Hello,

We run charging stations with Type 2 sockets, and more and more visitors arrive in cars with a GB/T AC inlet. We need a loose charging cable, with a plug at each end, to join the two. We expect to take 20,000 a year.

It must carry 32 A on three phases at 400 V, with the contacts warming by no more than 50 K. We need at least 5 m between the handles and no more than 3.5 kg in all. It lives outdoors and in car boots, from −25 to +50 °C, and must meet IP54 both plugged in and put away. Whatever protects the contacts must not get lost. No finger may reach live metal.

The station plug follows IEC 62196-2, male: a block 50.7 mm across at its face and 51.6 mm at 33.5 mm depth, its flat 18.6 mm above centre, with five 6 mm and two 3 mm pins. The station locks it with a bolt into a 10 × 6 mm pocket. The socket's rim and lid stand 9 mm in front of the full-depth plane. For the GB/T 20234.2 inlet, work from the same block and pins; we have not checked this against the standard. Its catch needs 3 mm of engagement, 31 mm behind the plug's face. While charging, the car bolts that engagement shut.

The station must read 220 Ω from PP to earth. The car must read 220 Ω from CC to earth when latched and 3.5 kΩ while the user is releasing, both within 3%.

One thumb should release the car plug with less than 25 N. A 200 N tug on the cable must not free the latched plug or shift the cable in its handle. A wheel may press on a handle with 5 kN. Plugged in, neither handle may stand out more than 220 mm from the socket, cable not counted.

The maker is a plastics moulder with a cable assembly line. Its moulds cannot draw slanted cores.

Regards

# The design

**What the two ends ask for**

The station and the car do the switching and rectifying, so this cable holds only conductors, two coding circuits and a latch. The difficult loads are mechanical: a 200 N tug, a 5 kN wheel, and years of hands pulling on the grips.

I settle the conductor first because it sets the mass. Three loaded cores of 6 mm² over 6.1 m lose 3 × 32² × 0.0178 × 6.1 / 6 = 56 W cold, and about 60 W warm. At 4 mm² the loss is half as much again, which is bad in a cable left coiled. At 10 mm² the five cores gain 20 mm² × 6.1 m of copper, or 1.1 kg, which breaks the mass limit. So I take a bought 5 × 6 + 0.5 mm² cable with a 16 mm TPU jacket. At 6.1 m it leaves more than 5.5 m between the handles.

**A bent grip that a straight mould can make**

A straight handle keeps the tooling simple, but the same grip and boot set in line with the nose would stand about 230 mm out of the station socket. I bend the grip down 42°. The end of the boot then stands 197 mm out at the station and 187 mm at the car, and the wrist stays straighter when pulling.

A one-piece bent handle needs a slanted core, which this shop cannot draw. I therefore split each handle on its middle plane. Screwed halves would need a long gasket. Welded halves seal themselves and make the grip a closed tube, so I choose ultrasonic welding. The price is that the plugs can't be rewired.

The halves are flame-retardant polycarbonate, which welds well and stays tough in the cold. The walls are 3 mm. A stepped joint carries a 1.9 mm wide land with a 0.3 mm melting ridge, which also runs across to the nose seal and the cable seal, so that water can't bypass either. Five ring ribs, 1.6 mm thick and welded across the joint, hold the grip open under a wheel. Whether they bear 5 kN is still to be tested, and first calculated, above all for the 33 mm behind the skirt that have no ring rib.

**Noses and contacts**

The noses hold warm metal to close positions, so they are glass-filled, flame-retardant nylon. That won't weld to polycarbonate. Each nose instead has a wedge-shaped flange that drops into a groove of the two halves, and a skirt held in two ribs. A silicone ring on the skirt is squeezed 0.5 mm by the shell. The station nose has a longer neck, which puts the handle about 10 mm behind the full-depth plane and clear of the rim and lid. It also has lock pockets on top and on both lower sides.

Every pin has a collar trapped between the nose and a screwed retainer, and an O-ring in front of it. Both plugs use the same type of retainer. The earth pin starts 4 mm behind the face, live metal at 9 mm, and the control pilot and the car's CC pin at 12 mm, so earth makes first and these two part first. A nylon tip covers the first 5 mm of each power pin, and that is what a finger in the bore meets.

Power and earth pins are copper, and the signal pins are brass, since they carry only milliamps. All are silver-plated. I have them turned from bar, because collar, groove and drilled crimp barrel then come from one set-up.

**Latch and release signal**

A hook on a moulded-in spring arm would save a pivot. But lifting it 3.7 mm on a 35 mm arm 3.5 mm thick strains the root by 1.5 × 3.5 × 3.7 / 35² = 1.6%, too much for glass-filled nylon in daily use. I use a rigid lever on a 3 mm stainless pin, with a coil spring under its rear arm.

The lever turns 6° between two stops and lifts the barb by 3.7 mm, against 3 mm of engagement. The spring gives 1.75 N/mm × 4.3 mm = 7.5 N at rest and 12 N pressed. Acting 25 mm from the pivot, that asks about 8 N at the far end of the button and 20 N at its near edge, plus the small force of the switch.

The barb's back is square to a line towards the pivot, so a pull doesn't lift it. A 1 mm radius eases the corner at its root, but in this 80° corner it takes 1.2 mm of the back. A barb 3 mm deep would keep only 1.8 mm flat where the car's catch needs 3 mm, so I make it 4.2 mm deep and set the shank and the cover's visor high enough for that. With 200 N on the barb's very tip, the shank sees 200 × 5.95 / (10 × 3.5² / 6) = 58 MPa in bending and 6 MPa in tension. The radius adds a notch peak, and moist nylon at +50 °C is far weaker than dry, so the hook isn't shown to hold yet. That peak must be worked out before release, and if it is too high, the shank thickened and the visor above it raised to suit. The pin, in double shear, sees 14 MPa. While the car's bolt holds the hook down, a thumb may push hard in vain, so the arm over the spring is 3 mm thick.

The same lever presses a sealed, normally closed microswitch. Closed, it bridges a 3.3 kΩ resistor and leaves 220 Ω in the circuit; open, the car reads 3.52 kΩ. It opens after 0.5 mm of further plunger travel, when the hook has risen only 0.5 × 35 / 16 = 1.1 mm. The car is therefore told to stop while the barb still holds. A snapped-on cover shields the hook and traps the pivot pin, and it can come off for a new lever or spring.

**Where the cable leaves**

Crimps must not carry a tug. A toothed nylon clamp is screwed over the jacket into a cradle in the right shell, and its teeth close to 14.4 mm on the 16 mm jacket. Webs lead the pull into a bulkhead and so into both shells. A silicone seal sits in that bulkhead. Behind it a tail cap closes the grip and holds a slotted TPE boot, which spreads the bending.

**Covers that stay with the plug**

One soft cap fits both noses. It is moulded onto a bought TPE band, and a ring moulded on the other end sits in a groove of the boot. The band is cut to about 250 mm, so the cap can be drawn clear of the nose.

**Making and assembly**

At 20,000 a year, moulds suit every plastic and rubber piece made here. Shells, ribs and bores carry 0.6 to 1° of draft, and thick lumps of the noses are cored. Cable, band, O-rings, screws, pivot pin, switch and resistors are bought.

Tail caps with boots and caps, then seals and retainers, are threaded onto the cable. The pins are crimped in the open ahead of the retainers and drawn back into them. Each nose goes over its pins and is screwed on. Nose, seal and tail are laid in the right shell, with the switch at the car end. The clamp is screwed down and the left shell welded on. Spring, lever, pin and cover come last.

**Check against the brief**

- 32 A, three phases: conductors sized for it; the 50 K limit is to be tested. There is no thermal switch, so the warming of a coiled cable at +50 °C has to be worked out too.
- 400 V: the cable is rated 450/750 V; creepage between the contacts is still to be checked.
- Length: met, over 5.5 m against 5. Mass: about 3.1 kg expected against 3.5, of which copper is 30.5 mm² × 6.1 m × 8.9 g/cm³ = 1.7 kg; the rest needs the supplier's cable weight.
- Standing out: met, 197 mm at worst against 220. Rim and lid: met, about 10 mm against 9.
- Station block, pins and lock pockets: drawn to the sizes given.
- Car block and pins: drawn to the sizes given; to be gauged.
- Car catch: drawn to the place and depth given, with 4.2 − 1.2 = 3 mm of flat back; to be gauged too, with the bolt's room above the shank.
- Coding: met, 220 Ω and 3.52 kΩ with 1% resistors, at most 1.6% off against 3%.
- Finger protection: provided by the insulating tips; to be proved with a test finger.
- Thumb force: about 20 N at worst from the spring, which leaves 5 N for the switch, friction and the spring's tolerance; to be measured, with a softer spring if that is too little.
- 200 N tug: the pin holds by calculation, at 14 MPa against over 100 for its steel in shear; the hook's root is open; the whole path, with the clamp's grip on the jacket, is to be tested.
- 5 kN wheel, IP54 and −25 to +50 °C: to be tested.
- Covers kept with the plug: by the tethers; their moulded joints and the ring's hold in the boot are to be pull-tested.

The weakest point is the GB/T interface. Block, pins and catch position need a gauge or the standard before any steel is cut. The switch also needs a sealing neck that a supplier must agree to.

design.py (build123d, millimetres) builds the pieces and their assembly, and ends with product, the parts list, where each made piece names the folder of its shop programs. Its other words: bodies: what moves as one, the first standing still; joins: how the copies of a body hold; joints: a tree, each at 0 in the pose drawn; stops: copies that meet at the end of a range; followers: pushed along until they touch; springs: their two ends; order: each copy with the way it comes from, and how far; show: about six seconds of the product at work; stands: false if it is held, hung or bolted down; mounted: what a wall, door or bench holds; yearly: how many are made in a year; spec: the ratings, loads, sizes and flows of such a product; tools: tool points with their payload; harnesses: wires and cables with their ends, holds and runs, cut to length. Part 1 of 2:

FILE: design.py
"""Type 2 to GB/T charging cable, 32 A, three phases."""
import math
from functools import cache
from itertools import pairwise

from build123d import *


# A plug's own frame: x along the nose towards the grip, z towards the flat. Contacts count from the face; the handle begins at NOSE_L.
DRAFT, RIB_DRAFT = 1, 0.6
LEAN, RIB_LEAN = (math.tan(math.radians(angle)) for angle in (DRAFT, RIB_DRAFT))
PLAY, FIT = 0.1, 0.05
UP, DOWN = (Align.CENTER, Align.CENTER, Align.MIN), (Align.CENTER, Align.CENTER, Align.MAX)

# Noses: IEC 62196-2 type 2 male. The GB/T 20234.2 vehicle plug takes the same block and male pins
NOSE_R, NOSE_FLAT, NOSE_CORNER = 25.8, 18.6, 6
NOSE_TAPER, NOSE_L = 0.45, 33.5
NOSE_NECK = {"Type 2": 10.5, "GBT": 0}  # behind the mating length: it keeps the handle off the socket's rim and lid
POWER_BORE, SIGNAL_BORE, BORE_DEPTH = 14.5, 10, 29
# Seen on the face with the flat up, +y is on the left: CP, code / N, PE, L1 / L3, L2
POWER = {"L1": (-16, 0), "L2": (-8, -13.9), "L3": (8, -13.9), "N": (16, 0)}
LARGE = {**POWER, "PE": (0, 0)}
SMALL = {"CP": (8, 11.2), "code": (-8, 11.2)}  # code: PP at the station, CC at the car
CONTACTS = {**LARGE, **SMALL}
DIMPLES, DIMPLE_D = [(17.3, 11.3), (-17.3, 11.3), (0, -21.3)], 3.2
LOCK_X, LOCK_L, LOCK_W = 9.5, 10, 6
LOCK_SIDE_Y, LOCK_SIDE_Z, LOCK_TOP_Z = 17.5, -11.5, 15.5
LABEL_X, LABEL = 36, (10, 22)
NOSE_FLOOR, NOSE_END, NOSE_INSIDE = 31.5, 57, -3.3
FLANGE_X, FLANGE_T, FLANGE_OUT = 38, 2.4, 2
GATE_FLAT = 0.2 - NOSE_R - FLANGE_OUT  # sinks the gate's scar under the flange's rim
SKIRT_TAPER, SKIRT_RIBS = 0.2, (46.2, 55.5)
SEAL_X, SEAL_SEAT, SEAL_H, SEAL_W = 43.5, -1.2, 2.2, 3.2
TUBE_WALL, PLATE_X, PLATE_T, SLEEVE_END, CODE_SLEEVE_END = 1.5, 44.5, 2, 52, 63
NOSE_SCREWS = [(0, 9), (8, -4.6), (-8, -4.6)]
SCREW_D, SCREW_L, PILOT_D, CLEAR_D, BOSS_D = 2.9, 13, 2.5, 3.2, 6

# Contacts: diameters of pin, shank, collar, barrel, the barrel's hole, and the retainer's sleeve round it
POWER_PIN, SIGNAL_PIN = (6, 6, 7.8, 6, 3.8, 6.4), (3, 4, 5.8, 2.2, 1.2, 3.6)
EARTH_PIN = (6, 6, 8.8, 6.6, 4.2, 7.2)  # a double crimp, for the earth core and the coding link
PIN_SIZES = {**dict.fromkeys(POWER, POWER_PIN), "PE": EARTH_PIN, **dict.fromkeys(SMALL, SIGNAL_PIN)}
PIN_TIP, LIVE_X, SHORT_TIP = 4, 9, 12  # behind the face: earth mates first, then the live metal, CP and CC last
POINT_L, STUD_D, STUD_NECK, STUD_L = 2, 3.6, 2.6, 3  # a headed stud keys the insulating tip
GROOVE_X, GROOVE_W, GROOVE_DEPTH, CORD = 32, 1.5, 0.75, 1
COLLAR_X, COLLAR_T, BARREL_END, CRIMP_DEPTH = 36, 2, 48, 8
FUNNEL, SIGHT_X, SIGHT_D = 0.25, 41, 1  # lead-in and inspection hole of the barrel

# Handles
WALL, RIB_T = 3, 1.6
HEAD_OUT, HEAD_NARROWS, HEAD_BEVEL = 3.5, 0.14, 0.4
TOP, BOTTOM = NOSE_FLAT + HEAD_OUT, -NOSE_R - HEAD_OUT
GRIP_ANGLE = 42
TAIL_BACK, TAIL_BELLY, TAIL_HALF = (203, -62), (148, -80), 23
TAIL = Location((176, 0, -71), (0, 90 + GRIP_ANGLE, 0))  # z along the cable, x towards the belly
FLUTE_W, LINE_W, FLUTE_DEPTH, FLUTES = 2, 1, 0.6, 13
LIP_T, STEP_H = 1, 1  # each handle is two halves, welded in a step joint on the middle plane
DIRECTOR_AT, DIRECTOR_W, DIRECTOR_H = 2.1, 0.8, 0.3  # the ridge that melts in the weld
RING_RIBS, CORE_WAY = [(91, -6.5, 0), (110, -7.5, 32), (125, -20, GRIP_ANGLE), (136, -31, GRIP_ANGLE), (145, -43, GRIP_ANGLE)], 21  # x, z, lean


def back(x, angle):
    return x, TAIL_BACK[1] + (TAIL_BACK[0] - x) * math.tan(math.radians(angle))


# A row of the grip: half width, fullness at the back, and its line in the side view from back to belly
TAIL_ROW = (TAIL_HALF, 2.4, [TAIL_BACK, TAIL_BELLY])
HANDLES = {
    "Type 2": {
        "crease": [(95, TOP), (91, 17), (80, 13), (71, 0), (66, -12), (64, BOTTOM)],
        "rows": [(20.5, 2.9, [(102, 21.5), (99, 12), (90, 5), (83, -2), (79, -12), (77, -23)]),
                 (20, 2.6, [back(107, 40), (102, 6), (90, -10), (86, -22)]),
                 *[(half, 2.4, [back(x, 40), belly]) for half, x, belly in [
                     (20, 112, (94, -22.5)), (20, 118, (100, -25.5)), (20, 126, (107, -31)), (20.5, 136, (115, -38)),
                     (21, 146, (123, -46)), (22, 157, (130, -56)), (22.5, 170, (136, -66)), (23, 186, (142, -74))]],
                 TAIL_ROW],
        "flute_tips": [(91, -12), (118, -21), (151, -52)], "flute_feet": [(87, -26), (103, -35), (133, -68)],
        "panel": [[(105, 2), (158, -41), (153, -57), (137, -74)], [(110, -6), (93, -6), (96, -3), (103, -0.5), (110, -6)], [(92, -9), (114, -9)]]},
    "GBT": {
        "crease": [(101, TOP), (95, 17), (79, 13), (69, 3), (62, -10), (61, BOTTOM)],
        "rows": [(20.5, 3.6, [(108.5, TOP), (104, 16), (88, 10), (79, 0), (74, -10), (73, -24.5)]),
                 (20, 2.8, [back(114, 42), (103, 6), (90, -10), (85, -23.5)]),
                 *[(half, 2.4, [back(x, 42), belly]) for half, x, belly in [
                     (20, 119, (96, -23.5)), (20, 124, (104, -25)), (20, 130, (112, -30.5)), (20, 139, (121, -38.5)),
                     (20.5, 150, (129, -47.5)), (21.5, 162, (133.5, -57)), (22.5, 175, (137.5, -66)), (23, 189, (142, -74))]],
                 TAIL_ROW],
        "flute_tips": [(79, -13), (115, -16), (147, -47)], "flute_feet": [(78, -28), (104, -32), (130, -62)],
        "panel": [[(85, -9), (92, -1), (109, 3), (155, -39), (147, -62), (135, -68)], [(93, -6), (114, -6)]]},
}

# Tail, measured along the cable from the tail cap's seam
CABLE_D, JACKET_T = 16, 1.3  # round 5 x 6 mm2 and a pilot core
TAIL_CAP_ROWS = [TAIL_ROW, (21.5, 2.4, [(207, -67), (158, -87.5)])]
TAIL_ROOM_ROWS = [(20.7, 2.4, [(199.5, -62), (150, -78.5)]), (19.4, 2.4, [(202.5, -66.5), (158.5, -84.5)])]
SPIGOT_D, SPIGOT_END, SPIGOT_SEAT_W, LUG_AT, LUG_W, LUG_T, LUG_Y = 34, -14, 23, -9, 14, 2, 13.3
BOOT_D, BOOT_CONE, BOOT_TIP_D, BOOT_END, BOOT_CORE_D = 30, 12, 23, 50, 19.5
BOOT_SLOTS, BOOT_SLOT_W = (14, 21.5, 37, 44.5), 3.2
BOOT_FLANGE, BOOT_BORE = 3, 15.2
RING_AT, RING_ID, RING_OD = 29, 23, 39
GROMMET_D, GROMMET_NECK, GROMMET_L, SQUEEZE = 24.5, 21, 8, 0.3
BULKHEAD_AT = SPIGOT_END - BOOT_FLANGE - GROMMET_L / 2
CLAMP_AT, CLAMP_W, CLAMP_SCREW, CLAMP_SCREW_L, EAR_T = -32, 10, 13.5, 16, 4.5
EAR_Y, CRADLE_Y = 1, 2  # a gap stays, so that the screws draw the saddle down on a thinner jacket too
CLAMP_BORE, TOOTH_BORE, TOOTH_PITCH = CABLE_D - 0.8, CABLE_D - 1.6, 4  # the saddle's two teeth stand between the cradle's three
JACKET_END = -48

# Latch
PIVOT_X, PIVOT_Z, PIVOT_D, PIVOT_L, LATCH_SWING = 66, 27.5, 3, 16, 6
HOOK_X, CATCH_X, HOOK_Z, CATCH_H, HOOK_TOP, LEVER_W = 26, 31, 21.5, 3, 28.7, 10
BUTTON_X, BUTTON_END, BUTTON_W, LEVER_TOP = 82, 104, 15, 33.5
HEEL_X, LEVER_T, LEVER_WAIST = 97, 2, 31.5
SHANK_T, THROAT_R, ROOT_H = 3.5, 1, 1.2  # the hook's shank, the radius at the barb's root, and its height above the catch
ARM_T = 3  # over the spring; it bears the thumb while the car's bolt blocks the hook
BASE_X, BASE_END, BASE_Z, CHEEK_IN, CHEEK_OUT = 42, 98, TOP + 0.3, 5.3, 8.5
COVER_END, COVER_TOP, COVER_W, COVER_LEAN, COVER_IN = 108, 35, 23.5, 6, 8.6
VISOR_X, VISOR_TOP, VISOR_W, VISOR_T = 25, 34.7, 20.6, 1.5
ROOF_END, ROOF_T = 76, 1.8
BARBS, BARB_L, BARB_H, BARB = (47, 84), 6, 2.2, 0.8
NOTCH_AT, NOTCH = (87, 17.5), (3.5, 2.4)
SPRING_X, SPRING_D, SPRING_WIRE, SPRING_COILS, SPRING_FREE = 91, 5.5, 0.6, 5.5, 13  # 7.5 N at rest, 12 N pressed
SPRING_SEAT, PEG_D, PEG_H = BASE_Z - 0.6, 4, 2  # a pocket that stays above the weld, and a peg in the lever
SPRING_L = LEVER_TOP - ARM_T - SPRING_SEAT
SWITCH_X, SWITCH_TOP, SWITCH = 82, TOP - WALL - 0.2, (13, 5.4, 6.5)
SWITCH_AT, SWITCH_SEAT, SWITCH_CORD = Pos(SWITCH_X, 0, SWITCH_TOP), 2.4, 2  # its O-ring lies level with the weld
NECK_D, NECK_H, PLUNGER_D, PLUNGER_TOP, PLUNGER_TRAVEL = 4.5, 3, 2, 5.4, 2.2  # held 0.3 in; it opens 0.5 further on, with the hook a third out
CHAMBER_X, SHELF_Z, WIRE_SLIT = 73, 5.2, 4  # walls that keep the mains cores off the switch
TERMINAL_X, TERMINAL_L = 5, 5
RESISTOR_D, RESISTOR_L, LEAD_D = 2.4, 6.4, 0.6

# Dust caps
CAP_H, CAP_FLOOR, CAP_WALL, CAP_GAP, CAP_BRIM = 35.5, 2.2, 2, 0.4, 4.2
CAP_RIBS, CAP_GRIP, TAB_END, TAB_ROOT_W, TAB_TIP_W = (10, 18.5, 27), 0.4, 46, 27, 15
STRAP_W, STRAP_T, STRAP_ROOT, RING_LUG, PIP_D = 5, CAP_FLOOR, 34, 29, 2.5
STRAP_LAP, SOCKET_W = 5, 7  # cap and ring are moulded onto the ends of a straight band, and not in one shot with it

AT = {"Type 2": Location((-63, -250, 361), (-6, 1, 51)), "GBT": Location((-188, -173, 351), (-1, 2, 49))}
FACE_AT = {kind: at * Pos(-NOSE_NECK[kind], 0, 0) for kind, at in AT.items()}
CAP_AT = {"Type 2": Location((161, -185, 188), (13, -8, -149)), "GBT": Location((-164, -237, 162), (9, 7, 148))}
RING_TURN = {"Type 2": 25, "GBT": 40}
# Each tether is about 240 long, so that its cap draws clear of the nose
TETHER = {"Type 2": [(4, -46, 3), (19, -54, 9), (43, -54, 18), (78, -46, 28), (108, -42, 34), (120, -54, 37), (112, -76, 35), (95, -86, 35), (72, -90, 38)],
          "GBT": [(-1, -50, 3), (-8, -76, 6), (-24, -101, 10), (-38, -126, 14), (-42, -150, 19), (-29, -175, 24), (-6, -188, 31), (16, -193, 39)]}
COIL_Y, COIL_R, COIL_PITCH, COIL_TURNS = 6, 197, 16.5, 5
LEAD_IN = [(109, -62, 188), (146, -40, 135), (181, -40, 78), (187, -72, 32), (160, -117, 12), (100, -163, 8.5)]
LEAD_OUT = [(86, -62, 8.5), (5, -93, 11), (-72, -72, 18), (-117, -16, 32), (-114, 37, 57), (-79, 56, 107), (-45, 34, 170)]


def across(x):
    return Plane.YZ.offset(x)


def side(y=0):
    """The side view (x, z) at y; it extrudes towards -y."""
    return Plane.XZ.offset(-y)


def dee(out):
    """The nose's outline, round with a flat, grown by out."""
    r, flat = NOSE_R + out, NOSE_FLAT + out
    half = math.sqrt(r * r - flat * flat)
    with BuildSketch(mode=Mode.PRIVATE) as outline:
        with BuildLine():
            ThreePointArc((-half, flat), (0, -r), (half, flat))
            Line((half, flat), (-half, flat))
        make_face()
        fillet(outline.vertices(), max(NOSE_CORNER + out, 1))
    return outline.face()


def crowned(out):
    """The outline inside the handle: its flat falls to both sides, as the shells' does."""
    with BuildSketch(mode=Mode.PRIVATE) as outline:
        Circle(NOSE_R + out)
        Polygon((0, NOSE_FLAT + out), (-40, NOSE_FLAT + out - 40 * LEAN), (-40, -40), (40, -40), (40, NOSE_FLAT + out - 40 * LEAN), align=None, mode=Mode.INTERSECT)
        fillet([v for v in outline.vertices() if v.Y > 1 and abs(v.X) > 1], NOSE_CORNER + out)
    return outline.face()


def dee_between(start, out0, end, out1, plane=across, outline=dee):
    return Solid.make_loft([plane(start) * outline(out0).outer_wire(), plane(end) * outline(out1).outer_wire()])


def nose_out(x):
    return NOSE_TAPER * (x / NOSE_L - 1)


def pegs(spots, d, start, end, draft=RIB_DRAFT):
    """Cones along x at the spots (y, z), d across at start and narrowing towards end."""
    length = abs(end - start)
    return [Solid.make_cone(d / 2, d / 2 - length * math.tan(math.radians(draft)), length,
                            Plane((start, *spot), z_dir=(end - start, 0, 0))) for spot in spots]


def blade(place, width, thick, start=0, reach=30):
    """A rib that ends at y = start and thickens towards the right half's wall; with a negative reach, a slot that widens towards the parting."""
    grow = 2 * abs(reach) * RIB_LEAN
    return place * Solid.make_loft([Wire.make_rect(width, thick, side(start)), Wire.make_rect(width + grow, thick + grow, side(start + reach))])


def rod(place, d, length):
    return place * Solid.make_cylinder(d / 2, length, Plane.XY.offset(-length / 2))


# ---------------------------------------------------------------- noses and contacts

def flange(play=0):
    """It thins towards both sides, so that it fills the drafted groove of each shell."""
    wedge = blade(Location((FLANGE_X + FLANGE_T / 2, 0, 0), (0, 90, 0)), 70, FLANGE_T + 2 * play, 30, -30)
    return dee_between(NOSE_L, FLANGE_OUT + play, SEAL_X, FLANGE_OUT + play, outline=crowned) & (wedge + wedge.mirror(Plane.XZ))


def skirt(play=0):
    """It carries the seal, and sits in two ribs of the shells."""
    return dee_between(FLANGE_X + 1, SEAL_SEAT + FIT + play, NOSE_END, SEAL_SEAT + FIT - SKIRT_TAPER + play, outline=crowned)


@cache
def make_nose(kind):
    neck, lock_pockets = NOSE_NECK[kind], kind == "Type 2"
    root, end = FLANGE_X + neck + 1, NOSE_END + neck
    with BuildPart() as nose:
        add(dee_between(0, nose_out(0), root, nose_out(root)))
        fillet(nose.faces().sort_by(Axis.X)[0].edges(), 0.6)
        with Locations((neck, 0, 0)):
            add([flange(), skirt()])
        split(bisect_by=Plane.XY.offset(GATE_FLAT))
        add(dee_between(NOSE_FLOOR, NOSE_INSIDE, end, NOSE_INSIDE + (end - NOSE_FLOOR) * RIB_LEAN), mode=Mode.SUBTRACT)
        for spots, bore, pin in ((LARGE.values(), POWER_BORE, POWER_PIN), (SMALL.values(), SIGNAL_BORE, SIGNAL_PIN)):
            add(pegs(spots, pin[1] + 2 * TUBE_WALL + 0.2, NOSE_FLOOR, COLLAR_X))
            add(pegs(spots, bore, BORE_DEPTH, 0, -RIB_DRAFT), mode=Mode.SUBTRACT)
            with BuildSketch(across(BORE_DEPTH)), Locations(*spots):
                Circle((pin[1] + PLAY) / 2)
            extrude(amount=COLLAR_X - BORE_DEPTH, mode=Mode.SUBTRACT)
        mouths = [f.inner_wires()[0].edge() for f in nose.faces().filter_by(Axis.X).filter_by_position(Axis.X, COLLAR_X - PLAY, COLLAR_X + PLAY)]
        chamfer(mouths, 0.3)
        add(pegs(NOSE_SCREWS, BOSS_D + 0.3, NOSE_FLOOR, PLATE_X))
        add(pegs(NOSE_SCREWS, PILOT_D, PLATE_X, NOSE_FLOOR), mode=Mode.SUBTRACT)
        # The block is cored from behind between the bores
        add(pegs(DIMPLES[:2], 5.4, end, WALL) + pegs(DIMPLES[2:], 4.4, end, WALL), mode=Mode.SUBTRACT)
        behind = LOCK_X + LOCK_L / 2 + 2 if lock_pockets else WALL
        add(pegs([(18.5, -10.7), (-18.5, -10.7), (0, 14.3)], 4, end, behind), mode=Mode.SUBTRACT)
        if lock_pockets:
            add(pegs(DIMPLES, DIMPLE_D, 0, 0.6, 5), mode=Mode.SUBTRACT)
            add(nose_pockets(), mode=Mode.SUBTRACT)
    return nose.part


def nose_pockets():
    """Three pockets for the station's locking bolt, and the label's recess."""
    with BuildPart(mode=Mode.PRIVATE) as pockets:
        with BuildSketch(side(-LOCK_SIDE_Y)), Locations((LOCK_X, LOCK_SIDE_Z)):
            RectangleRounded(LOCK_L, LOCK_W, 0.5)
        extrude(amount=10, taper=-1)
        mirror(about=Plane.XZ)
        for z, x, size in ((LOCK_TOP_Z, LOCK_X, (LOCK_L, LOCK_W)), (NOSE_FLAT - 0.6, LABEL_X, LABEL)):
            with BuildSketch(Plane.XY.offset(z)), Locations((x, 0)):
                RectangleRounded(*size, 0.5)
            extrude(amount=5, taper=-1)
    return pockets.part


def make_type2_nose():
    return make_nose("Type 2")


def make_gbt_nose():
    return make_nose("GBT")


def make_retainer():
    """The coding pin's sleeve is longer: it houses the resistor and its solder joint."""
    plate_end, collar_end = PLATE_X + PLATE_T, COLLAR_X + COLLAR_T
    with BuildPart() as retainer:
        with BuildSketch(across(PLATE_X)):
            add(dee(NOSE_INSIDE))
            with Locations(*NOSE_SCREWS):
                Circle(CLEAR_D / 2, mode=Mode.SUBTRACT)
        extrude(amount=PLATE_T)
        for name, spot in CONTACTS.items():
            bore, end = PIN_SIZES[name][5], CODE_SLEEVE_END if name == "code" else SLEEVE_END
            add(pegs([spot], bore + 2 * TUBE_WALL, PLATE_X, collar_end) + pegs([spot], bore + 2 * TUBE_WALL + 0.3, plate_end, end))
            add(pegs([spot], bore, collar_end, end, -RIB_DRAFT), mode=Mode.SUBTRACT)
    return retainer.part


def make_nose_seal():
    with BuildPart() as seal:
        with BuildSketch(Plane.YZ):
            add(crowned(SEAL_SEAT + SEAL_H))
            add(crowned(SEAL_SEAT), mode=Mode.SUBTRACT)
        extrude(amount=SEAL_W / 2, both=True)
        fillet([e for f in seal.faces().filter_by(Axis.X) for e in f.edges()], 0.8)
    return seal.part


def point_of(d, tip):
    """Half section of a pin's lead-in."""
    return [(0, tip), (d / 4, tip), (d / 2, tip + POINT_L)]


def make_pin(sizes, front):
    """Along z, which counts from the plug's face."""
    pin, shank, collar, barrel, hole, _ = (d / 2 for d in sizes)
    step = [(pin, BORE_DEPTH), (shank, BORE_DEPTH + 1)] if shank > pin else []
    with BuildPart() as contact:
        with BuildSketch(Plane.XZ):
            Polygon(*front, *step, (shank, COLLAR_X), (collar, COLLAR_X), (collar, COLLAR_X + COLLAR_T), (barrel, COLLAR_X + COLLAR_T),
                    (barrel, BARREL_END), (hole + FUNNEL, BARREL_END), (hole, BARREL_END - FUNNEL),
                    (hole, BARREL_END - CRIMP_DEPTH), (0, BARREL_END - CRIMP_DEPTH - 0.6 * hole), align=None)
            with Locations((shank, GROOVE_X)):
                Rectangle(2 * GROOVE_DEPTH, GROOVE_W, mode=Mode.SUBTRACT)
        revolve(axis=Axis.Z)
        with BuildSketch(side()), Locations((0, SIGHT_X)):
            Circle(SIGHT_D / 2)
        extrude(amount=barrel, mode=Mode.SUBTRACT)
    return contact.part


def make_power_pin():
    end, neck = LIVE_X - STUD_L, LIVE_X - GROOVE_W
    return make_pin(POWER_PIN, [(0, end), (STUD_D / 2, end), (STUD_D / 2, neck), (STUD_NECK / 2, neck), (STUD_NECK / 2, LIVE_X), (POWER_PIN[0] / 2, LIVE_X)])


def make_earth_pin():
    return make_pin(EARTH_PIN, point_of(EARTH_PIN[0], PIN_TIP))


def make_pilot_pin():
    """CP at both ends, and CC at the car."""
    return make_pin(SIGNAL_PIN, point_of(SIGNAL_PIN[0], SHORT_TIP))


def make_coding_pin():
    return make_pin(SIGNAL_PIN, point_of(SIGNAL_PIN[0], PIN_TIP))


def tip_insert():
    return Pos(0, 0, -LIVE_X) * make_power_pin()


def make_pin_tip():
    """Moulded onto each power pin, it keeps a finger off the live metal."""
    pin = tip_insert()
    with BuildPart() as tip:
        with BuildSketch(Plane.XZ):
            Polygon(*point_of(POWER_PIN[0], PIN_TIP - LIVE_X), (POWER_PIN[0] / 2, 0), (0, 0), align=None)
        revolve(axis=Axis.Z)
        add(pin, mode=Mode.SUBTRACT)
    return tip.part


# ---------------------------------------------------------------- handles

STEPS = 25


def on_line(line, outline):
    """Points of a half outline (y, z), leaning in for draft and set at the x that the side view's line has at their height."""
    high, low, points = line[0][1], line[-1][1], []
    for y, z in outline:
        z -= y * LEAN * (2 * z - high - low) / (high - low)
        (x0, z0), (x1, z1) = next((pair for pair in pairwise(line) if z >= pair[1][1]), line[-2:])
        points.append(Vector(x0 + (x1 - x0) * (z - z0) / (z1 - z0), y, z))
    return points


def grip_row(half, fullness, line):
    high, low, fine = line[0][1], line[-1][1], []
    for degrees in range(0, 181, 2):
        s, c, n = math.sin(math.radians(degrees)), math.cos(math.radians(degrees)), fullness if degrees < 90 else 2.4
        r = (abs(s) ** n + abs(c) ** n) ** (-1 / n)
        fine.append((half * r * s, (high + low + (high - low) * r * c) / 2))
    curve = Edge.make_spline(fine)
    return on_line(line, [tuple(curve @ (i / STEPS))[:2] for i in range(STEPS + 1)])


def head_rows(crease):
    """Four rows from the mouth to the crease; the head narrows where it reaches back towards the knee."""
    curve = Wire([e for e in dee(HEAD_OUT).split(Plane.YZ).edges() if e.center().X > 1])
    outline = [tuple(curve @ (i / STEPS))[:2] for i in range(STEPS + 1)]
    last = on_line(crease, outline if outline[0][1] > 0 else outline[::-1])
    return [[Vector(NOSE_L + (p.X - NOSE_L) * f, p.Y * (1 - f ** 3 * HEAD_NARROWS * (p.X - last[-1].X) / (last[0].X - last[-1].X)), p.Z)
             for p in last] for f in (0, 1 / 3, 2 / 3, 1)]


@cache
def net(kind):
    """Rows of points on the right half of a handle."""
    return head_rows(HANDLES[kind]["crease"]) + [grip_row(*row) for row in HANDLES[kind]["rows"]]


def rim(points):
    points = [Vector(p.X, p.Y if 0 < i < STEPS else 0, p.Z) for i, p in enumerate(points)]
    return Edge.make_spline(points, parameters=list(range(STEPS + 1)))


@cache
def body(kind, depth=0):
    """The right half of a handle as a solid, depth under its skin; an inner one runs out at both ends."""
    rows, moved = net(kind), []
    seam = (side().from_local_coords(TAIL_BACK) - side().from_local_coords(TAIL_BELLY)).cross(Vector(0, -1, 0)).normalized()
    cable = Plane(TAIL).z_dir
    for k, row in enumerate(rows):
        moved.append([])
        for i, p in enumerate(row):
            along = sum(((b[i] - a[i]).normalized() for a, b in pairwise(rows[max(k - 1, 0):k + 2])), Vector())
            around = row[i + 1] - row[i - 1] if 0 < i < STEPS else Vector(0, -1 if i else 1, 0)
            p = p - along.cross(around).normalized() * depth
            if k == 0:
                p = Vector(NOSE_L - bool(depth) + (p.Y + BOTTOM) * RIB_LEAN, p.Y, p.Z)
            if k == len(rows) - 1:
                p += cable * ((bool(depth) - p.Y * RIB_LEAN - (p - rows[-1][0]).dot(seam)) / cable.dot(seam))
            moved[-1].append(p)
    rims = [Wire(rim(row)) for row in moved]
    skin = [Shell.make_loft(run).face() for run in (rims[:4], rims[3:5], rims[4:])]
    ends = [Edge.make_line(r @ 0, r @ 1) for r in (rims[0], rims[-1])]
    flat = Face(Wire([e for f in skin for e in f.edges() if abs((e @ 0.5).Y) < 0.01] + ends))
    solid = Solid(Shell([*skin, flat, *(Face(Wire([r.edge(), e])) for r, e in zip((rims[0], rims[-1]), ends))]))
    return solid if solid.volume > 0 else Solid(solid.wrapped.Reversed())


def notch():
    return Solid.make_box(NOTCH[0], 15, NOTCH[1], Plane((NOTCH_AT[0] - NOTCH[0] / 2, 15, NOTCH_AT[1] - NOTCH[1] / 2)))


def flutes(kind):
    """The grip's flutes and the line round them."""
    tips, feet = (Edge.make_spline(HANDLES[kind][key]) for key in ("flute_tips", "flute_feet"))
    strokes = [(tips @ (i / (FLUTES - 1)), feet @ (i / (FLUTES - 1)), FLUTE_W) for i in range(FLUTES)]
    strokes += [(Vector(a), Vector(b), LINE_W) for line in HANDLES[kind]["panel"] for a, b in pairwise(line)]
    with BuildPart(mode=Mode.PRIVATE) as cutter:
        for a, b, width in strokes:
            with BuildSketch(side(TAIL_HALF + 1)):
                SlotCenterPoint((a + b) / 2, b, width)
            extrude(amount=TAIL_HALF + 2, taper=RIB_DRAFT)
        add(body(kind, FLUTE_DEPTH), mode=Mode.SUBTRACT)
    return cutter.part


def latch_base():
    """The right cheek and floor that carry the lever, with windows for the cover's barbs."""
    low, high = PIVOT_Z - 0.3, PIVOT_Z + 4.5
    with BuildPart(mode=Mode.PRIVATE) as base:
        with BuildSketch(side()):
            Polygon((BASE_X, TOP - 0.7), (BASE_END, TOP - 0.7), (BASE_END, TOP + 2), (BASE_END - 5, low), (PIVOT_X + 11, low),
                    (PIVOT_X + 5, high), (PIVOT_X - 6, high), (PIVOT_X - 12, low), (BASE_X, low), align=None)
        extrude(amount=-CHEEK_OUT, taper=DRAFT)
        add(blade(Pos(PIVOT_X, 0, BASE_Z + 10), 80, 20, CHEEK_IN, -10), mode=Mode.SUBTRACT)
        with BuildSketch(side(CHEEK_OUT)):
            with Locations(*[(x, TOP - 0.1) for x in BARBS]):
                Rectangle(BARB_L + 2 * PLAY, BARB_H + 2 * PLAY, align=(Align.CENTER, Align.MIN))
        extrude(amount=BARB + 0.3, mode=Mode.SUBTRACT)
        add(rod(Location((PIVOT_X, 0, PIVOT_Z), (90, 0, 0)), PIVOT_D + PLAY, 30), mode=Mode.SUBTRACT)
    return base.part


def station(x, z=0, lean=0):
    """A plane across the handle, z along the cores."""
    return Location((x, 0, z), (0, 90 + lean, 0))


BULKHEAD = TAIL * Pos(0, 0, BULKHEAD_AT)


def ribs():
    """Seats of the nose's skirt, ring ribs against crushing, the bulkhead with the clamp's stops, and the tail cap's seat and lug."""
    lug, stop_l = TAIL * Pos(0, 0, LUG_AT), BULKHEAD_AT - CLAMP_AT - CLAMP_W / 2
    return [*[blade(station(x), 70, RIB_T) - skirt(FIT) for x in SKIRT_RIBS],
            *[blade(station(*rib), 60, RIB_T) - rod(station(*rib), CORE_WAY, 5) for rib in RING_RIBS],
            blade(BULKHEAD, 70, RIB_T) - rod(BULKHEAD, GROMMET_NECK - 2 * SQUEEZE, 5),
            *[blade(BULKHEAD * Pos(x, 0, -stop_l / 2), RIB_T, stop_l) for x in (-CLAMP_SCREW, CLAMP_SCREW)],
            blade(lug, SPIGOT_SEAT_W, LUG_T, LUG_Y) - (rod(lug, SPIGOT_D + 4 * PLAY, 5) - blade(lug, LUG_W, 10, LUG_Y - 1))]


def switch_chamber():
    """Two forks for the switch's case, and a shelf and a front wall with a slit for its two leads."""
    case = Solid.make_box(20, SWITCH[1] + PLAY, 20, Plane((SWITCH_X - 10, -(SWITCH[1] + PLAY) / 2, SWITCH_TOP - SWITCH[2])))
    front, rear = CHAMBER_X - RIB_T / 2, RING_RIBS[0][0]
    return [*[blade(Pos(SWITCH_X + x, 0, SWITCH_TOP), RIB_T, 2 * SWITCH[2] + 3) - case for x in (-3.4, 3.4)],
            blade(Pos((front + rear) / 2, 0, SHELF_Z), rear - front, RIB_T),
            blade(Pos(CHAMBER_X, 0, TOP), RIB_T, 2 * (TOP - SHELF_Z - WIRE_SLIT) - RIB_T)]


@cache
def half_shell(kind):
    """What both halves have, as the right one."""
    with BuildPart(mode=Mode.PRIVATE) as room:
        add(body(kind, WALL))
        add(ribs() + (switch_chamber() if kind == "GBT" else []), mode=Mode.SUBTRACT)
    with BuildPart(mode=Mode.PRIVATE) as shell:
        add(body(kind))
        edge = HEAD_OUT - HEAD_BEVEL
        add(rod(station(NOSE_L), 70, 2) - dee_between(NOSE_L - 1, edge - 1, NOSE_L + 1, edge + 1, outline=crowned), mode=Mode.SUBTRACT)
        add(flutes(kind), mode=Mode.SUBTRACT)
        add(room.part, mode=Mode.SUBTRACT)
        add(flange(FIT), mode=Mode.SUBTRACT)
        if kind == "GBT":
            add(latch_base())
            add(notch() - body(kind, WALL / 2), mode=Mode.SUBTRACT)
            with Locations((SPRING_X, 0, SPRING_SEAT)):
                Cylinder(SPRING_D / 2 + 2 * PLAY, SPRING_L, align=UP, mode=Mode.SUBTRACT)
    return shell.part


def middle(kind, depth):
    """The handle's section on its middle plane, depth under the skin."""
    return body(kind, depth).faces().filter_by(Axis.Y)[0]


def weld_land(kind):
    """All of the right half's wall and ribs that lies inside the left half's lip. As moulded, its energy director stands proud:
    it runs from mouth to tail, along every ring rib, and across to the nose seal and the cable seal."""
    root, crest = ((middle(kind, DIRECTOR_AT - half) - middle(kind, DIRECTOR_AT + half)).faces().sort_by(Axis.Z)
                   for half in (DIRECTOR_W / 2, DIRECTOR_W / 2 - DIRECTOR_H))
    crossings = [*map(station, (SEAL_X, *SKIRT_RIBS)), *[station(*rib) for rib in RING_RIBS], BULKHEAD]
    parting = Sketch(half_shell(kind).faces().filter_by(Axis.Y).group_by(Axis.Y)[0])
    with BuildPart(mode=Mode.PRIVATE) as land:
        extrude(middle(kind, LIP_T), amount=STEP_H, dir=(0, -1, 0))
        add([Pos(0, -STEP_H) * Solid.make_loft([a.outer_wire(), Pos(0, -DIRECTOR_H) * b.outer_wire()], True) for a, b in zip(root, crest)])
        with BuildSketch(*[Plane(place * Rot(0, 90, 0)) for place in crossings]), Locations((0, -STEP_H - DIRECTOR_H / 2)):
            Trapezoid(DIRECTOR_W, DIRECTOR_H, 45, rotation=180)
        extrude(amount=30, both=True)
        extrude((parting & middle(kind, LIP_T + PLAY)).faces(), amount=2 * STEP_H, dir=(0, -1, 0), mode=Mode.INTERSECT)
    return land.part


def switch_hole():
    """For the switch's neck, with the O-ring's seat."""
    return rod(SWITCH_AT, NECK_D + 2 * PLAY, 10) + rod(SWITCH_AT, NECK_D + 1.6 * SWITCH_CORD, 2 * SWITCH_SEAT)


def make_right_shell(kind):
    clamp, land = TAIL * Pos(0, 0, CLAMP_AT), weld_land(kind)
    bosses = [clamp * Location((x, CRADLE_Y, 0), (0, 0, 90)) for x in (-CLAMP_SCREW, CLAMP_SCREW)]
    with BuildPart(mode=Mode.PRIVATE) as cradle:
        add(blade(clamp, 2 * CLAMP_SCREW, RIB_T, CRADLE_Y))
        add([blade(clamp * Pos(0, 0, z), CABLE_D + 3, RIB_T, CRADLE_Y) for z in (-TOOTH_PITCH, TOOTH_PITCH)])
        add([boss * pegs([(0, 0)], BOSS_D, 0, 25, -RIB_DRAFT)[0] for boss in bosses])
        # A spine ties the teeth together, and webs lead the cable's pull from the bosses into the bulkhead
        add(blade(clamp, RIB_T, 2 * TOOTH_PITCH, CABLE_D / 2 + 0.5))
        add([blade(clamp * Pos(x, 0, CLAMP_W / 2), RIB_T - PLAY, CLAMP_W, CRADLE_Y) for x in (-CLAMP_SCREW, CLAMP_SCREW)])
        add([boss * pegs([(0, 0)], PILOT_D, 0, 20)[0] & body(kind, WALL - 0.5) for boss in bosses], mode=Mode.SUBTRACT)
        add(rod(clamp, TOOTH_BORE, 2 * CLAMP_W), mode=Mode.SUBTRACT)
        add(body(kind, WALL / 2), mode=Mode.INTERSECT)
    with BuildPart() as shell:
        add(half_shell(kind))
        add(cradle.part)
        add(land)
        if kind == "GBT":
            add(switch_hole(), mode=Mode.SUBTRACT)
    return shell.part


def make_left_shell(kind):
    with BuildPart() as shell:
        add(half_shell(kind).mirror(Plane.XZ))
        extrude(middle(kind, LIP_T), amount=STEP_H, both=True, mode=Mode.SUBTRACT)
        if kind == "GBT":
            add(switch_hole(), mode=Mode.SUBTRACT)
    return shell.part


def make_type2_right_shell():
    return make_right_shell("Type 2")


def make_type2_left_shell():
    return make_left_shell("Type 2")


def make_gbt_right_shell():
    return make_right_shell("GBT")


def make_gbt_left_shell():
    return make_left_shell("GBT")


# ---------------------------------------------------------------- tail: z along the cable

def tail_cup(rows):
    rims = [rim(grip_row(*row)) for row in rows]
    return TAIL.inverse() * Solid.make_loft([Wire([r, r.mirror(Plane.XZ)]) for r in rims])


def spigot_bore():
    return Solid.make_cone(BOOT_D / 2, BOOT_D / 2 + 40 * LEAN, 40, Plane.XY.offset(SPIGOT_END))


def make_tail_cap():
    with BuildPart() as cap:
        add(tail_cup(TAIL_CAP_ROWS))
        end = cap.faces().filter_by(GeomType.PLANE).sort_by(Axis.Z)[-1]
        fillet(end.edges(), 2.5)
        add(tail_cup(TAIL_ROOM_ROWS), mode=Mode.SUBTRACT)
        with BuildPart(Plane.XY.offset(SPIGOT_END)):
            Cone(SPIGOT_D / 2, SPIGOT_D / 2 + 40 * LEAN, 40, align=UP)
            split(bisect_by=Plane(end).offset(-1), keep=Keep.BOTTOM)
        add(spigot_bore(), mode=Mode.SUBTRACT)
        with Locations((0, 0, LUG_AT)):
            Box(LUG_W + 0.3, SPIGOT_D + 1, LUG_T + 2 * PLAY, mode=Mode.SUBTRACT)
    return cap.part


def make_boot():
    start = SPIGOT_END - BOOT_FLANGE
    with BuildPart() as boot:
        with BuildSketch(Plane.XZ) as section:
            Polygon((CABLE_D / 2 + 3.5, start), (SPIGOT_D / 2, start), (SPIGOT_D / 2, SPIGOT_END), (BOOT_D / 2, SPIGOT_END),
                    (BOOT_D / 2, BOOT_CONE), (BOOT_TIP_D / 2, BOOT_END), (BOOT_BORE / 2, BOOT_END), (CABLE_D / 2 + 0.3, BOOT_CONE - 2),
                    (CABLE_D / 2 + 3, 0), align=None)
            fillet(section.vertices().group_by(Axis.Y)[-1].sort_by(Axis.X)[-1], 1)
            with Locations((RING_ID / 2, RING_AT)):
                Rectangle(10, STRAP_T + 0.4, align=(Align.MIN, Align.CENTER), mode=Mode.SUBTRACT)
        revolve(axis=Axis.Z)
        with BuildPart(mode=Mode.SUBTRACT):
            with BuildSketch(*[Plane.XY.offset(z) for z in BOOT_SLOTS]):
                Circle(BOOT_D)
                Circle(BOOT_CORE_D / 2, mode=Mode.SUBTRACT)
                with GridLocations(15.5, 0, 2, 1):
                    Rectangle(2.5, 3 * BOOT_D, mode=Mode.SUBTRACT)
            extrude(amount=BOOT_SLOT_W / 2, both=True)
        with Locations((0, LUG_Y + 2, LUG_AT), (0, -LUG_Y - 2, LUG_AT)):  # flats that clear the shell's lugs
            Box(BOOT_D, 5, LUG_T + 1, mode=Mode.SUBTRACT)
    return boot.part


def make_cable_seal():
    with BuildPart() as seal:
        with BuildSketch(Plane.XZ) as section:
            with Locations((CABLE_D / 2 - SQUEEZE, 0)):
                RectangleRounded((GROMMET_D - CABLE_D) / 2 + SQUEEZE, GROMMET_L, 1, align=(Align.MIN, Align.CENTER))
            with Locations((GROMMET_NECK / 2, 0)):
                Rectangle(10, RIB_T + 0.5, align=(Align.MIN, Align.CENTER), mode=Mode.SUBTRACT)
        revolve(axis=Axis.Z)
    return seal.part


def make_saddle():
    with BuildPart() as saddle:
        with BuildSketch(side(EAR_Y)):
            SlotCenterToCenter(2 * CLAMP_SCREW - 3, CLAMP_W)
        extrude(amount=CABLE_D, taper=DRAFT)
        with BuildSketch():
            Ellipse(CABLE_D / 2 + 3, CABLE_D / 2 + EAR_T)
            Rectangle(4 * CLAMP_SCREW, 2 * (EAR_T - EAR_Y))
        extrude(amount=CLAMP_W, both=True, mode=Mode.INTERSECT)
        with BuildPart(mode=Mode.SUBTRACT):
            Cylinder(CLAMP_BORE / 2, 2 * CLAMP_W)
            add([rod(Pos(0, 0, z), CABLE_D, RIB_T) for z in (-TOOTH_PITCH / 2, TOOTH_PITCH / 2)], mode=Mode.SUBTRACT)
            with BuildSketch():
                Circle(TOOTH_BORE / 2)
                with Locations((0, EAR_Y - CABLE_D / 8)):  # lead-in for the jacket
                    Trapezoid(CABLE_D, CABLE_D / 4, 45, rotation=180)
            extrude(amount=CLAMP_W, both=True)
        with BuildSketch(side(EAR_Y)), GridLocations(2 * CLAMP_SCREW, 0, 2, 1):
            Circle(CLEAR_D / 2)
        extrude(amount=EAR_T, mode=Mode.SUBTRACT)
    return saddle.part


# ---------------------------------------------------------------- latch

def make_lever():
    under, throat, belly, pad = LEVER_TOP - ARM_T, HOOK_Z + CATCH_H + ROOT_H, BASE_Z + 0.8, SWITCH_TOP + PLUNGER_TOP
    swing = math.radians(LATCH_SWING)
    heel = PIVOT_Z + (BASE_Z - PIVOT_Z + (HEEL_X - PIVOT_X) * math.sin(swing)) / math.cos(swing)
    rake = (PIVOT_Z - HOOK_Z) / (PIVOT_X - CATCH_X)  # the barb's back is square to the pivot, so that a pull cannot lift it
    with BuildPart() as lever:
        # From the ramp: barb, rest foot, the plunger's pad, the spring's room, the heel that stops the stroke, and the back
        with BuildSketch(side()) as profile:
            Polygon((HOOK_X, HOOK_Z + CATCH_H + 1), (CATCH_X - 0.6, HOOK_Z), (CATCH_X + CATCH_H * rake, HOOK_Z), (CATCH_X - ROOT_H * rake, throat), (BASE_X - 1, throat),
                    (BASE_X + 1, BASE_Z), (BASE_X + 5, BASE_Z), (BASE_X + 6, belly), (PIVOT_X + 3, belly), (SWITCH_X - 3, pad), (SWITCH_X + 1, pad),
                    (SWITCH_X + 5, under), (HEEL_X - LEVER_T, under), (HEEL_X - LEVER_T, heel), (HEEL_X, heel), (HEEL_X, LEVER_TOP - 1),
                    (BUTTON_X, LEVER_TOP - 1), (ROOF_END + 1, LEVER_WAIST), (PIVOT_X - 4, LEVER_WAIST), (BASE_X, throat + SHANK_T + 1),
                    (CATCH_X - 1, throat + SHANK_T), (HOOK_X + 1, HOOK_TOP), (HOOK_X, HOOK_TOP - 0.7), align=None)
            fillet(profile.vertices().sort_by_distance((CATCH_X, throat))[0], THROAT_R)
        extrude(amount=LEVER_W / 2, both=True, taper=RIB_DRAFT)
        with BuildPart():
            with BuildSketch(side()), Locations((BUTTON_END, LEVER_TOP - LEVER_T / 2)):
                Rectangle(BUTTON_END, LEVER_T)
            extrude(amount=BUTTON_W, both=True, taper=RIB_DRAFT)
            with BuildSketch(), Locations((BUTTON_END, 0)):
                RectangleRounded(BUTTON_END - BUTTON_X + 1, BUTTON_W, 5, align=(Align.MAX, Align.CENTER))
            extrude(amount=COVER_TOP, mode=Mode.INTERSECT)
        # Both arms are cored from the sides, down to a web
        with BuildPart(mode=Mode.SUBTRACT):
            with BuildSketch(side(-LEVER_T / 2)):
                Polygon((BASE_X, throat + 1), (PIVOT_X - 3.5, belly + LEVER_T), (PIVOT_X - 3.5, LEVER_WAIST - LEVER_T), (BASE_X, throat + 2.5), align=None)
                Polygon((PIVOT_X + 3.5, belly + LEVER_T), (SWITCH_X, pad + LEVER_T), (SWITCH_X + 2, under - 0.5), (PIVOT_X + 3.5, LEVER_WAIST - LEVER_T), align=None)
            extrude(amount=LEVER_W, taper=-DRAFT)
            mirror(about=Plane.XZ)
        with Locations((SPRING_X, 0, under + 1)):
            Cylinder(PEG_D / 2, PEG_H + 1, align=DOWN)
        add(rod(Location((PIVOT_X, 0, PIVOT_Z), (90, 0, 0)), PIVOT_D + 2 * PLAY, 30), mode=Mode.SUBTRACT)
    return lever.part


def tunnel(start, end, high, flare=0):
    """The lever's room under the cover's roof, wider and higher by flare at its start. Its narrow top clears the cheeks."""
    def outline(x, more):
        foot, head = COVER_IN + more + (high - TOP) * LEAN, COVER_IN + more
        return Wire.make_polygon([(x, foot, TOP), (x, head, high + more), (x, -head, high + more), (x, -foot, TOP)])
    return Solid.make_loft([outline(start, flare), outline(end, 0)], True)


def under_visor():
    """The way in for the inlet's catch."""
    outline = Wire.make_polygon([(x, -COVER_W, z) for x, z in ((VISOR_X, TOP), (NOSE_L + 5, TOP), (VISOR_X, VISOR_TOP - 2.5))])
    return Solid.extrude(Face(outline), (0, 2 * COVER_W, 0))


def make_latch_cover():
    step = BARBS[0] + BARB_L / 2
    with BuildPart() as cover:
        with BuildSketch(Plane.XY.offset(TOP)), Locations((COVER_END, 0)):
            RectangleRounded(COVER_END, COVER_W, 9, align=(Align.MAX, Align.CENTER))
        extrude(amount=COVER_TOP - TOP, taper=COVER_LEAN)
        fillet(cover.edges().group_by(Axis.Z)[-1], 1)
        with BuildSketch(side()):
            with BuildLine():
                Polyline((ROOF_END - 4, COVER_TOP + 0.1), (NOSE_L + 2, COVER_TOP + 0.1), (NOSE_L + 1.5, TOP), (COVER_END + 1, TOP), (BUTTON_END - 2, 27.5))
                ThreePointArc((BUTTON_END - 2, 27.5), (90, 32.5), (ROOF_END - 4, COVER_TOP + 0.1))
            make_face()
        extrude(amount=COVER_W, both=True, mode=Mode.INTERSECT)
        # A fixed visor shields the hook
        with BuildPart() as visor:
            with BuildSketch(Plane.XY.offset(TOP)), Locations((VISOR_X, 0)):
                Rectangle(BASE_X - VISOR_X, VISOR_W, align=(Align.MIN, Align.CENTER))
            extrude(amount=VISOR_TOP - TOP, taper=2 * DRAFT)
            fillet(visor.edges().group_by(Axis.Z)[-1], 0.8)
            add(under_visor(), mode=Mode.SUBTRACT)
        with BuildPart(mode=Mode.SUBTRACT):
            with BuildSketch(Plane.XY.offset(TOP)), Locations((BUTTON_END + 0.7, 0)):
                RectangleRounded(COVER_END, 2 * COVER_IN, 6, align=(Align.MAX, Align.CENTER))
            extrude(amount=20, taper=-DRAFT)
            split(bisect_by=across(ROOF_END))
        add([tunnel(VISOR_X, step, VISOR_TOP - VISOR_T, (step - VISOR_X) * RIB_LEAN), tunnel(step, ROOF_END, COVER_TOP - ROOF_T)], mode=Mode.SUBTRACT)
        with BuildSketch(*[across(x) for x in BARBS]):
            Polygon((COVER_IN + 0.5, TOP), (COVER_IN + 0.5, TOP + BARB_H), (CHEEK_OUT - BARB, TOP + BARB_H),
                    (CHEEK_OUT - BARB, TOP + BARB_H - 0.6), (COVER_IN, TOP), align=None)
            mirror(about=Plane.YZ)
        extrude(amount=BARB_L / 2, both=True)
    return cover.part


# ---------------------------------------------------------------- dust caps

def ring_plane(kind):
    """The tether's ring in its cap's frame; its lug points to -y, as the cap's does."""
    ring = Plane(CAP_AT[kind].inverse() * AT[kind] * TAIL * Pos(0, 0, RING_AT + STRAP_T / 2))
    downhill = ring.z_dir * ring.z_dir.Z - Vector(0, 0, 1)
    return Plane(ring.origin, downhill.rotate(Axis((0, 0, 0), -ring.z_dir), RING_TURN[kind] + 90), -ring.z_dir)


def band_end(lug, length=STRAP_LAP):
    """The band's end, as it lies in a lug that reaches so far towards -y."""
    return Solid.make_box(STRAP_W, length, STRAP_T, Plane((-STRAP_W / 2, STRAP_LAP - lug - length, 0)))


def tether_path(kind):
    ring = ring_plane(kind)
    return Edge.make_spline([(0, -STRAP_ROOT, STRAP_T / 2), *TETHER[kind], ring.from_local_coords((0, -RING_LUG, STRAP_T / 2))],
                            [(0, -1, 0), ring.y_dir], scale=False)


def make_tether(kind):
    ring, level, path, wires = ring_plane(kind), Vector(0, 0, 1), tether_path(kind), []
    for t in (i / 40 for i in range(41)):
        p, way = path @ t, path % t
        wide = way.cross(level + (ring.z_dir - level) * t ** 8).normalized()
        wires.append(Wire.make_rect(STRAP_W, STRAP_T, Plane(p, wide, way)))
    with BuildPart() as band:
        add([band_end(STRAP_ROOT), Solid.make_loft(wires), ring * band_end(RING_LUG)])
    return band.part


def make_dust_cap():
    level = Plane.XY.offset
    with BuildPart() as cap:
        with BuildSketch() as brim:
            Polygon((TAB_ROOT_W / 2, NOSE_FLAT), (TAB_TIP_W / 2, TAB_END), (-TAB_TIP_W / 2, TAB_END), (-TAB_ROOT_W / 2, NOSE_FLAT), align=None)
            fillet(brim.vertices().group_by(Axis.Y)[-1], 5)
            add(dee(CAP_BRIM))
            Polygon((-SOCKET_W / 2, -STRAP_ROOT), (SOCKET_W / 2, -STRAP_ROOT), (SOCKET_W, -NOSE_R), (-SOCKET_W, -NOSE_R), align=None)
        extrude(amount=CAP_FLOOR)
        add(dee_between(CAP_FLOOR, CAP_GAP + CAP_WALL, CAP_H, CAP_GAP + CAP_WALL - 0.35, level))
        add(dee_between(CAP_FLOOR, CAP_GAP - 0.5, CAP_H, CAP_GAP, level), mode=Mode.SUBTRACT)
        fillet(cap.edges().group_by(Axis.Z)[-1], 0.5)
        for z in CAP_RIBS:
            tight = nose_out(z - CAP_FLOOR) - CAP_GRIP
            add(dee_between(z - 1.2, 1, z + 1.2, 1, level) - dee_between(z - 1.2, 0.6, z, tight, level) - dee_between(z, tight, z + 1.2, 0.6, level))
        add(band_end(STRAP_ROOT), mode=Mode.SUBTRACT)
    return cap.part


def make_tether_ring():
    with BuildPart() as ring:
        with BuildSketch():
            Circle(RING_OD / 2)
            Polygon((0, 0), (0, -RING_LUG), (SOCKET_W / 2, -RING_LUG), (SOCKET_W / 2 + 1, STRAP_LAP - RING_LUG), (10, 4 - RING_OD / 2), align=None)
            mirror(about=Plane.YZ)
            Circle(RING_ID / 2, mode=Mode.SUBTRACT)
        extrude(amount=STRAP_T)
        with Locations((0, STRAP_LAP + PIP_D - RING_LUG, STRAP_T)):
            Cylinder(PIP_D / 2, 0.6, align=UP)
        add(band_end(RING_LUG), mode=Mode.SUBTRACT)
    return ring.part


# ---------------------------------------------------------------- spring and bought parts

def make_spring():
    with BuildPart() as spring:
        Cylinder(SPRING_D / 2, SPRING_L, align=UP)
        Cylinder(SPRING_D / 2 - SPRING_WIRE, SPRING_L, align=UP, mode=Mode.SUBTRACT)
    return spring.part


def cable_path():
    """From the Type 2 plug down to the coil, inwards in half turns, and up to the GB/T plug."""
    type2, gbt = (Plane(at * TAIL) for at in AT.values())
    floor, step = CABLE_D / 2, COIL_PITCH / 4
    with BuildLine(mode=Mode.PRIVATE) as path:
        run = Line(type2.offset(JACKET_END).origin, type2.offset(BOOT_END + 2).origin)
        run = Spline(run @ 1, *LEAD_IN, (step, COIL_Y - COIL_R + step, floor), tangents=[type2.z_dir, (-1, 0, 0)], tangent_scalars=(1, 1))
        for half in range(1, 2 * COIL_TURNS + 1):
            run = TangentArc(run @ 1, ((COIL_R - 2 * step * half) * (-1) ** half, COIL_Y, floor), tangent=run % 1)
        run = Spline(run @ 1, *LEAD_OUT, gbt.offset(BOOT_END + 2).origin, tangents=[run % 1, -gbt.z_dir], tangent_scalars=(1, 1))
        Line(run @ 1, gbt.offset(JACKET_END).origin)
    return path.wire()

def make_cable():
    """The cable's jacket. The six cores that come in it are the wires of the harness."""
    path = cable_path()
    radii = CABLE_D / 2, CABLE_D / 2 - JACKET_T
    first, last = ([Wire.make_circle(r, Plane(path @ end, z_dir=path % end)) for r in radii] for end in (0, 1))
    walls = [face for circle in first for face in Shell.sweep(circle, path).faces()]
    return Solid(Shell([*walls, Face(first[0], first[1:]), Face(last[0], last[1:])]))


def make_pivot_pin():
    with BuildPart() as pin:
        Cylinder(PIVOT_D / 2, PIVOT_L, align=UP)
        chamfer(pin.edges().filter_by(GeomType.CIRCLE), 0.3)
    return pin.part


def make_screw(length):
    with BuildPart() as screw:
        with BuildSketch(Plane.XZ):
            Polygon((0, -length), (0.3, -length), (SCREW_D / 2, 2.3 - length), (SCREW_D / 2, 0), (2.75, 0), (2.75, 1.4), (1.8, 2.4), (0, 2.4), align=None)
        revolve(axis=Axis.Z)
        with BuildSketch(Plane.XY.offset(2.4)), PolarLocations(0, 2, angular_range=180):
            Rectangle(3, 0.7)
        extrude(amount=-1.4, mode=Mode.SUBTRACT)
    return screw.part


def make_o_ring(bore, cord=CORD):
    with BuildPart() as ring:
        Torus((bore + cord) / 2, cord / 2)
    return ring.part


def make_switch():
    with BuildPart() as switch:
        Box(*SWITCH, align=DOWN)
        Cylinder(NECK_D / 2, NECK_H, align=UP)
        Cylinder(PLUNGER_D / 2 + 0.05, NECK_H, align=UP, mode=Mode.SUBTRACT)
        with Locations((-TERMINAL_X, 0, -SWITCH[2]), (TERMINAL_X, 0, -SWITCH[2])):
            Box(0.5, 2, TERMINAL_L, align=DOWN)
        with Locations((0, 0, -SWITCH[2] - TERMINAL_L)):
            Box(SWITCH[0], LEAD_D, 3 + LEAD_D, mode=Mode.SUBTRACT)
    return switch.part


def make_plunger():
    with BuildPart() as plunger:
        with Locations((0, 0, PLUNGER_TRAVEL)):
            Cylinder(PLUNGER_D / 2, PLUNGER_TOP - PLUNGER_TRAVEL, align=UP)
        fillet(plunger.edges().group_by(Axis.Z)[-1], 0.6)
    return plunger.part


def make_resistor(front, rear):
    """Its leads are cut so far from its middle."""
    with BuildPart() as resistor:
        Cylinder(RESISTOR_D / 2, RESISTOR_L)
        fillet(resistor.edges().filter_by(GeomType.CIRCLE), 0.5)
        Cylinder(LEAD_D / 2, front, align=DOWN)
        Cylinder(LEAD_D / 2, rear, align=UP)
    return resistor.part


# ---------------------------------------------------------------- places

def along_x(x, spot):
    return Location((x, *spot), (0, 90, 0))


CODING_LEADS, CODING_X = (11, 5), BARREL_END + 4

if __name__ == "__main__":
    type2, gbt = plugs = list(AT.values())
    type2_face, gbt_face = fronts = list(FACE_AT.values())
    retainer, nose_seal, tail_cap, boot = make_retainer(), make_nose_seal(), make_tail_cap(), make_boot()
    cable_seal, saddle, screw, clamp_screw = make_cable_seal(), make_saddle(), make_screw(SCREW_L), make_screw(CLAMP_SCREW_L)
    power_pin, earth_pin, pilot_pin, coding_pin = make_power_pin(), make_earth_pin(), make_pilot_pin(), make_coding_pin()
    large_ring, small_ring = (make_o_ring(pin[1] - 2 * GROOVE_DEPTH) for pin in (POWER_PIN, SIGNAL_PIN))
    pin_tip, coding_resistor, dust_cap, tether_ring = make_pin_tip(), make_resistor(*CODING_LEADS), make_dust_cap(), make_tether_ring()
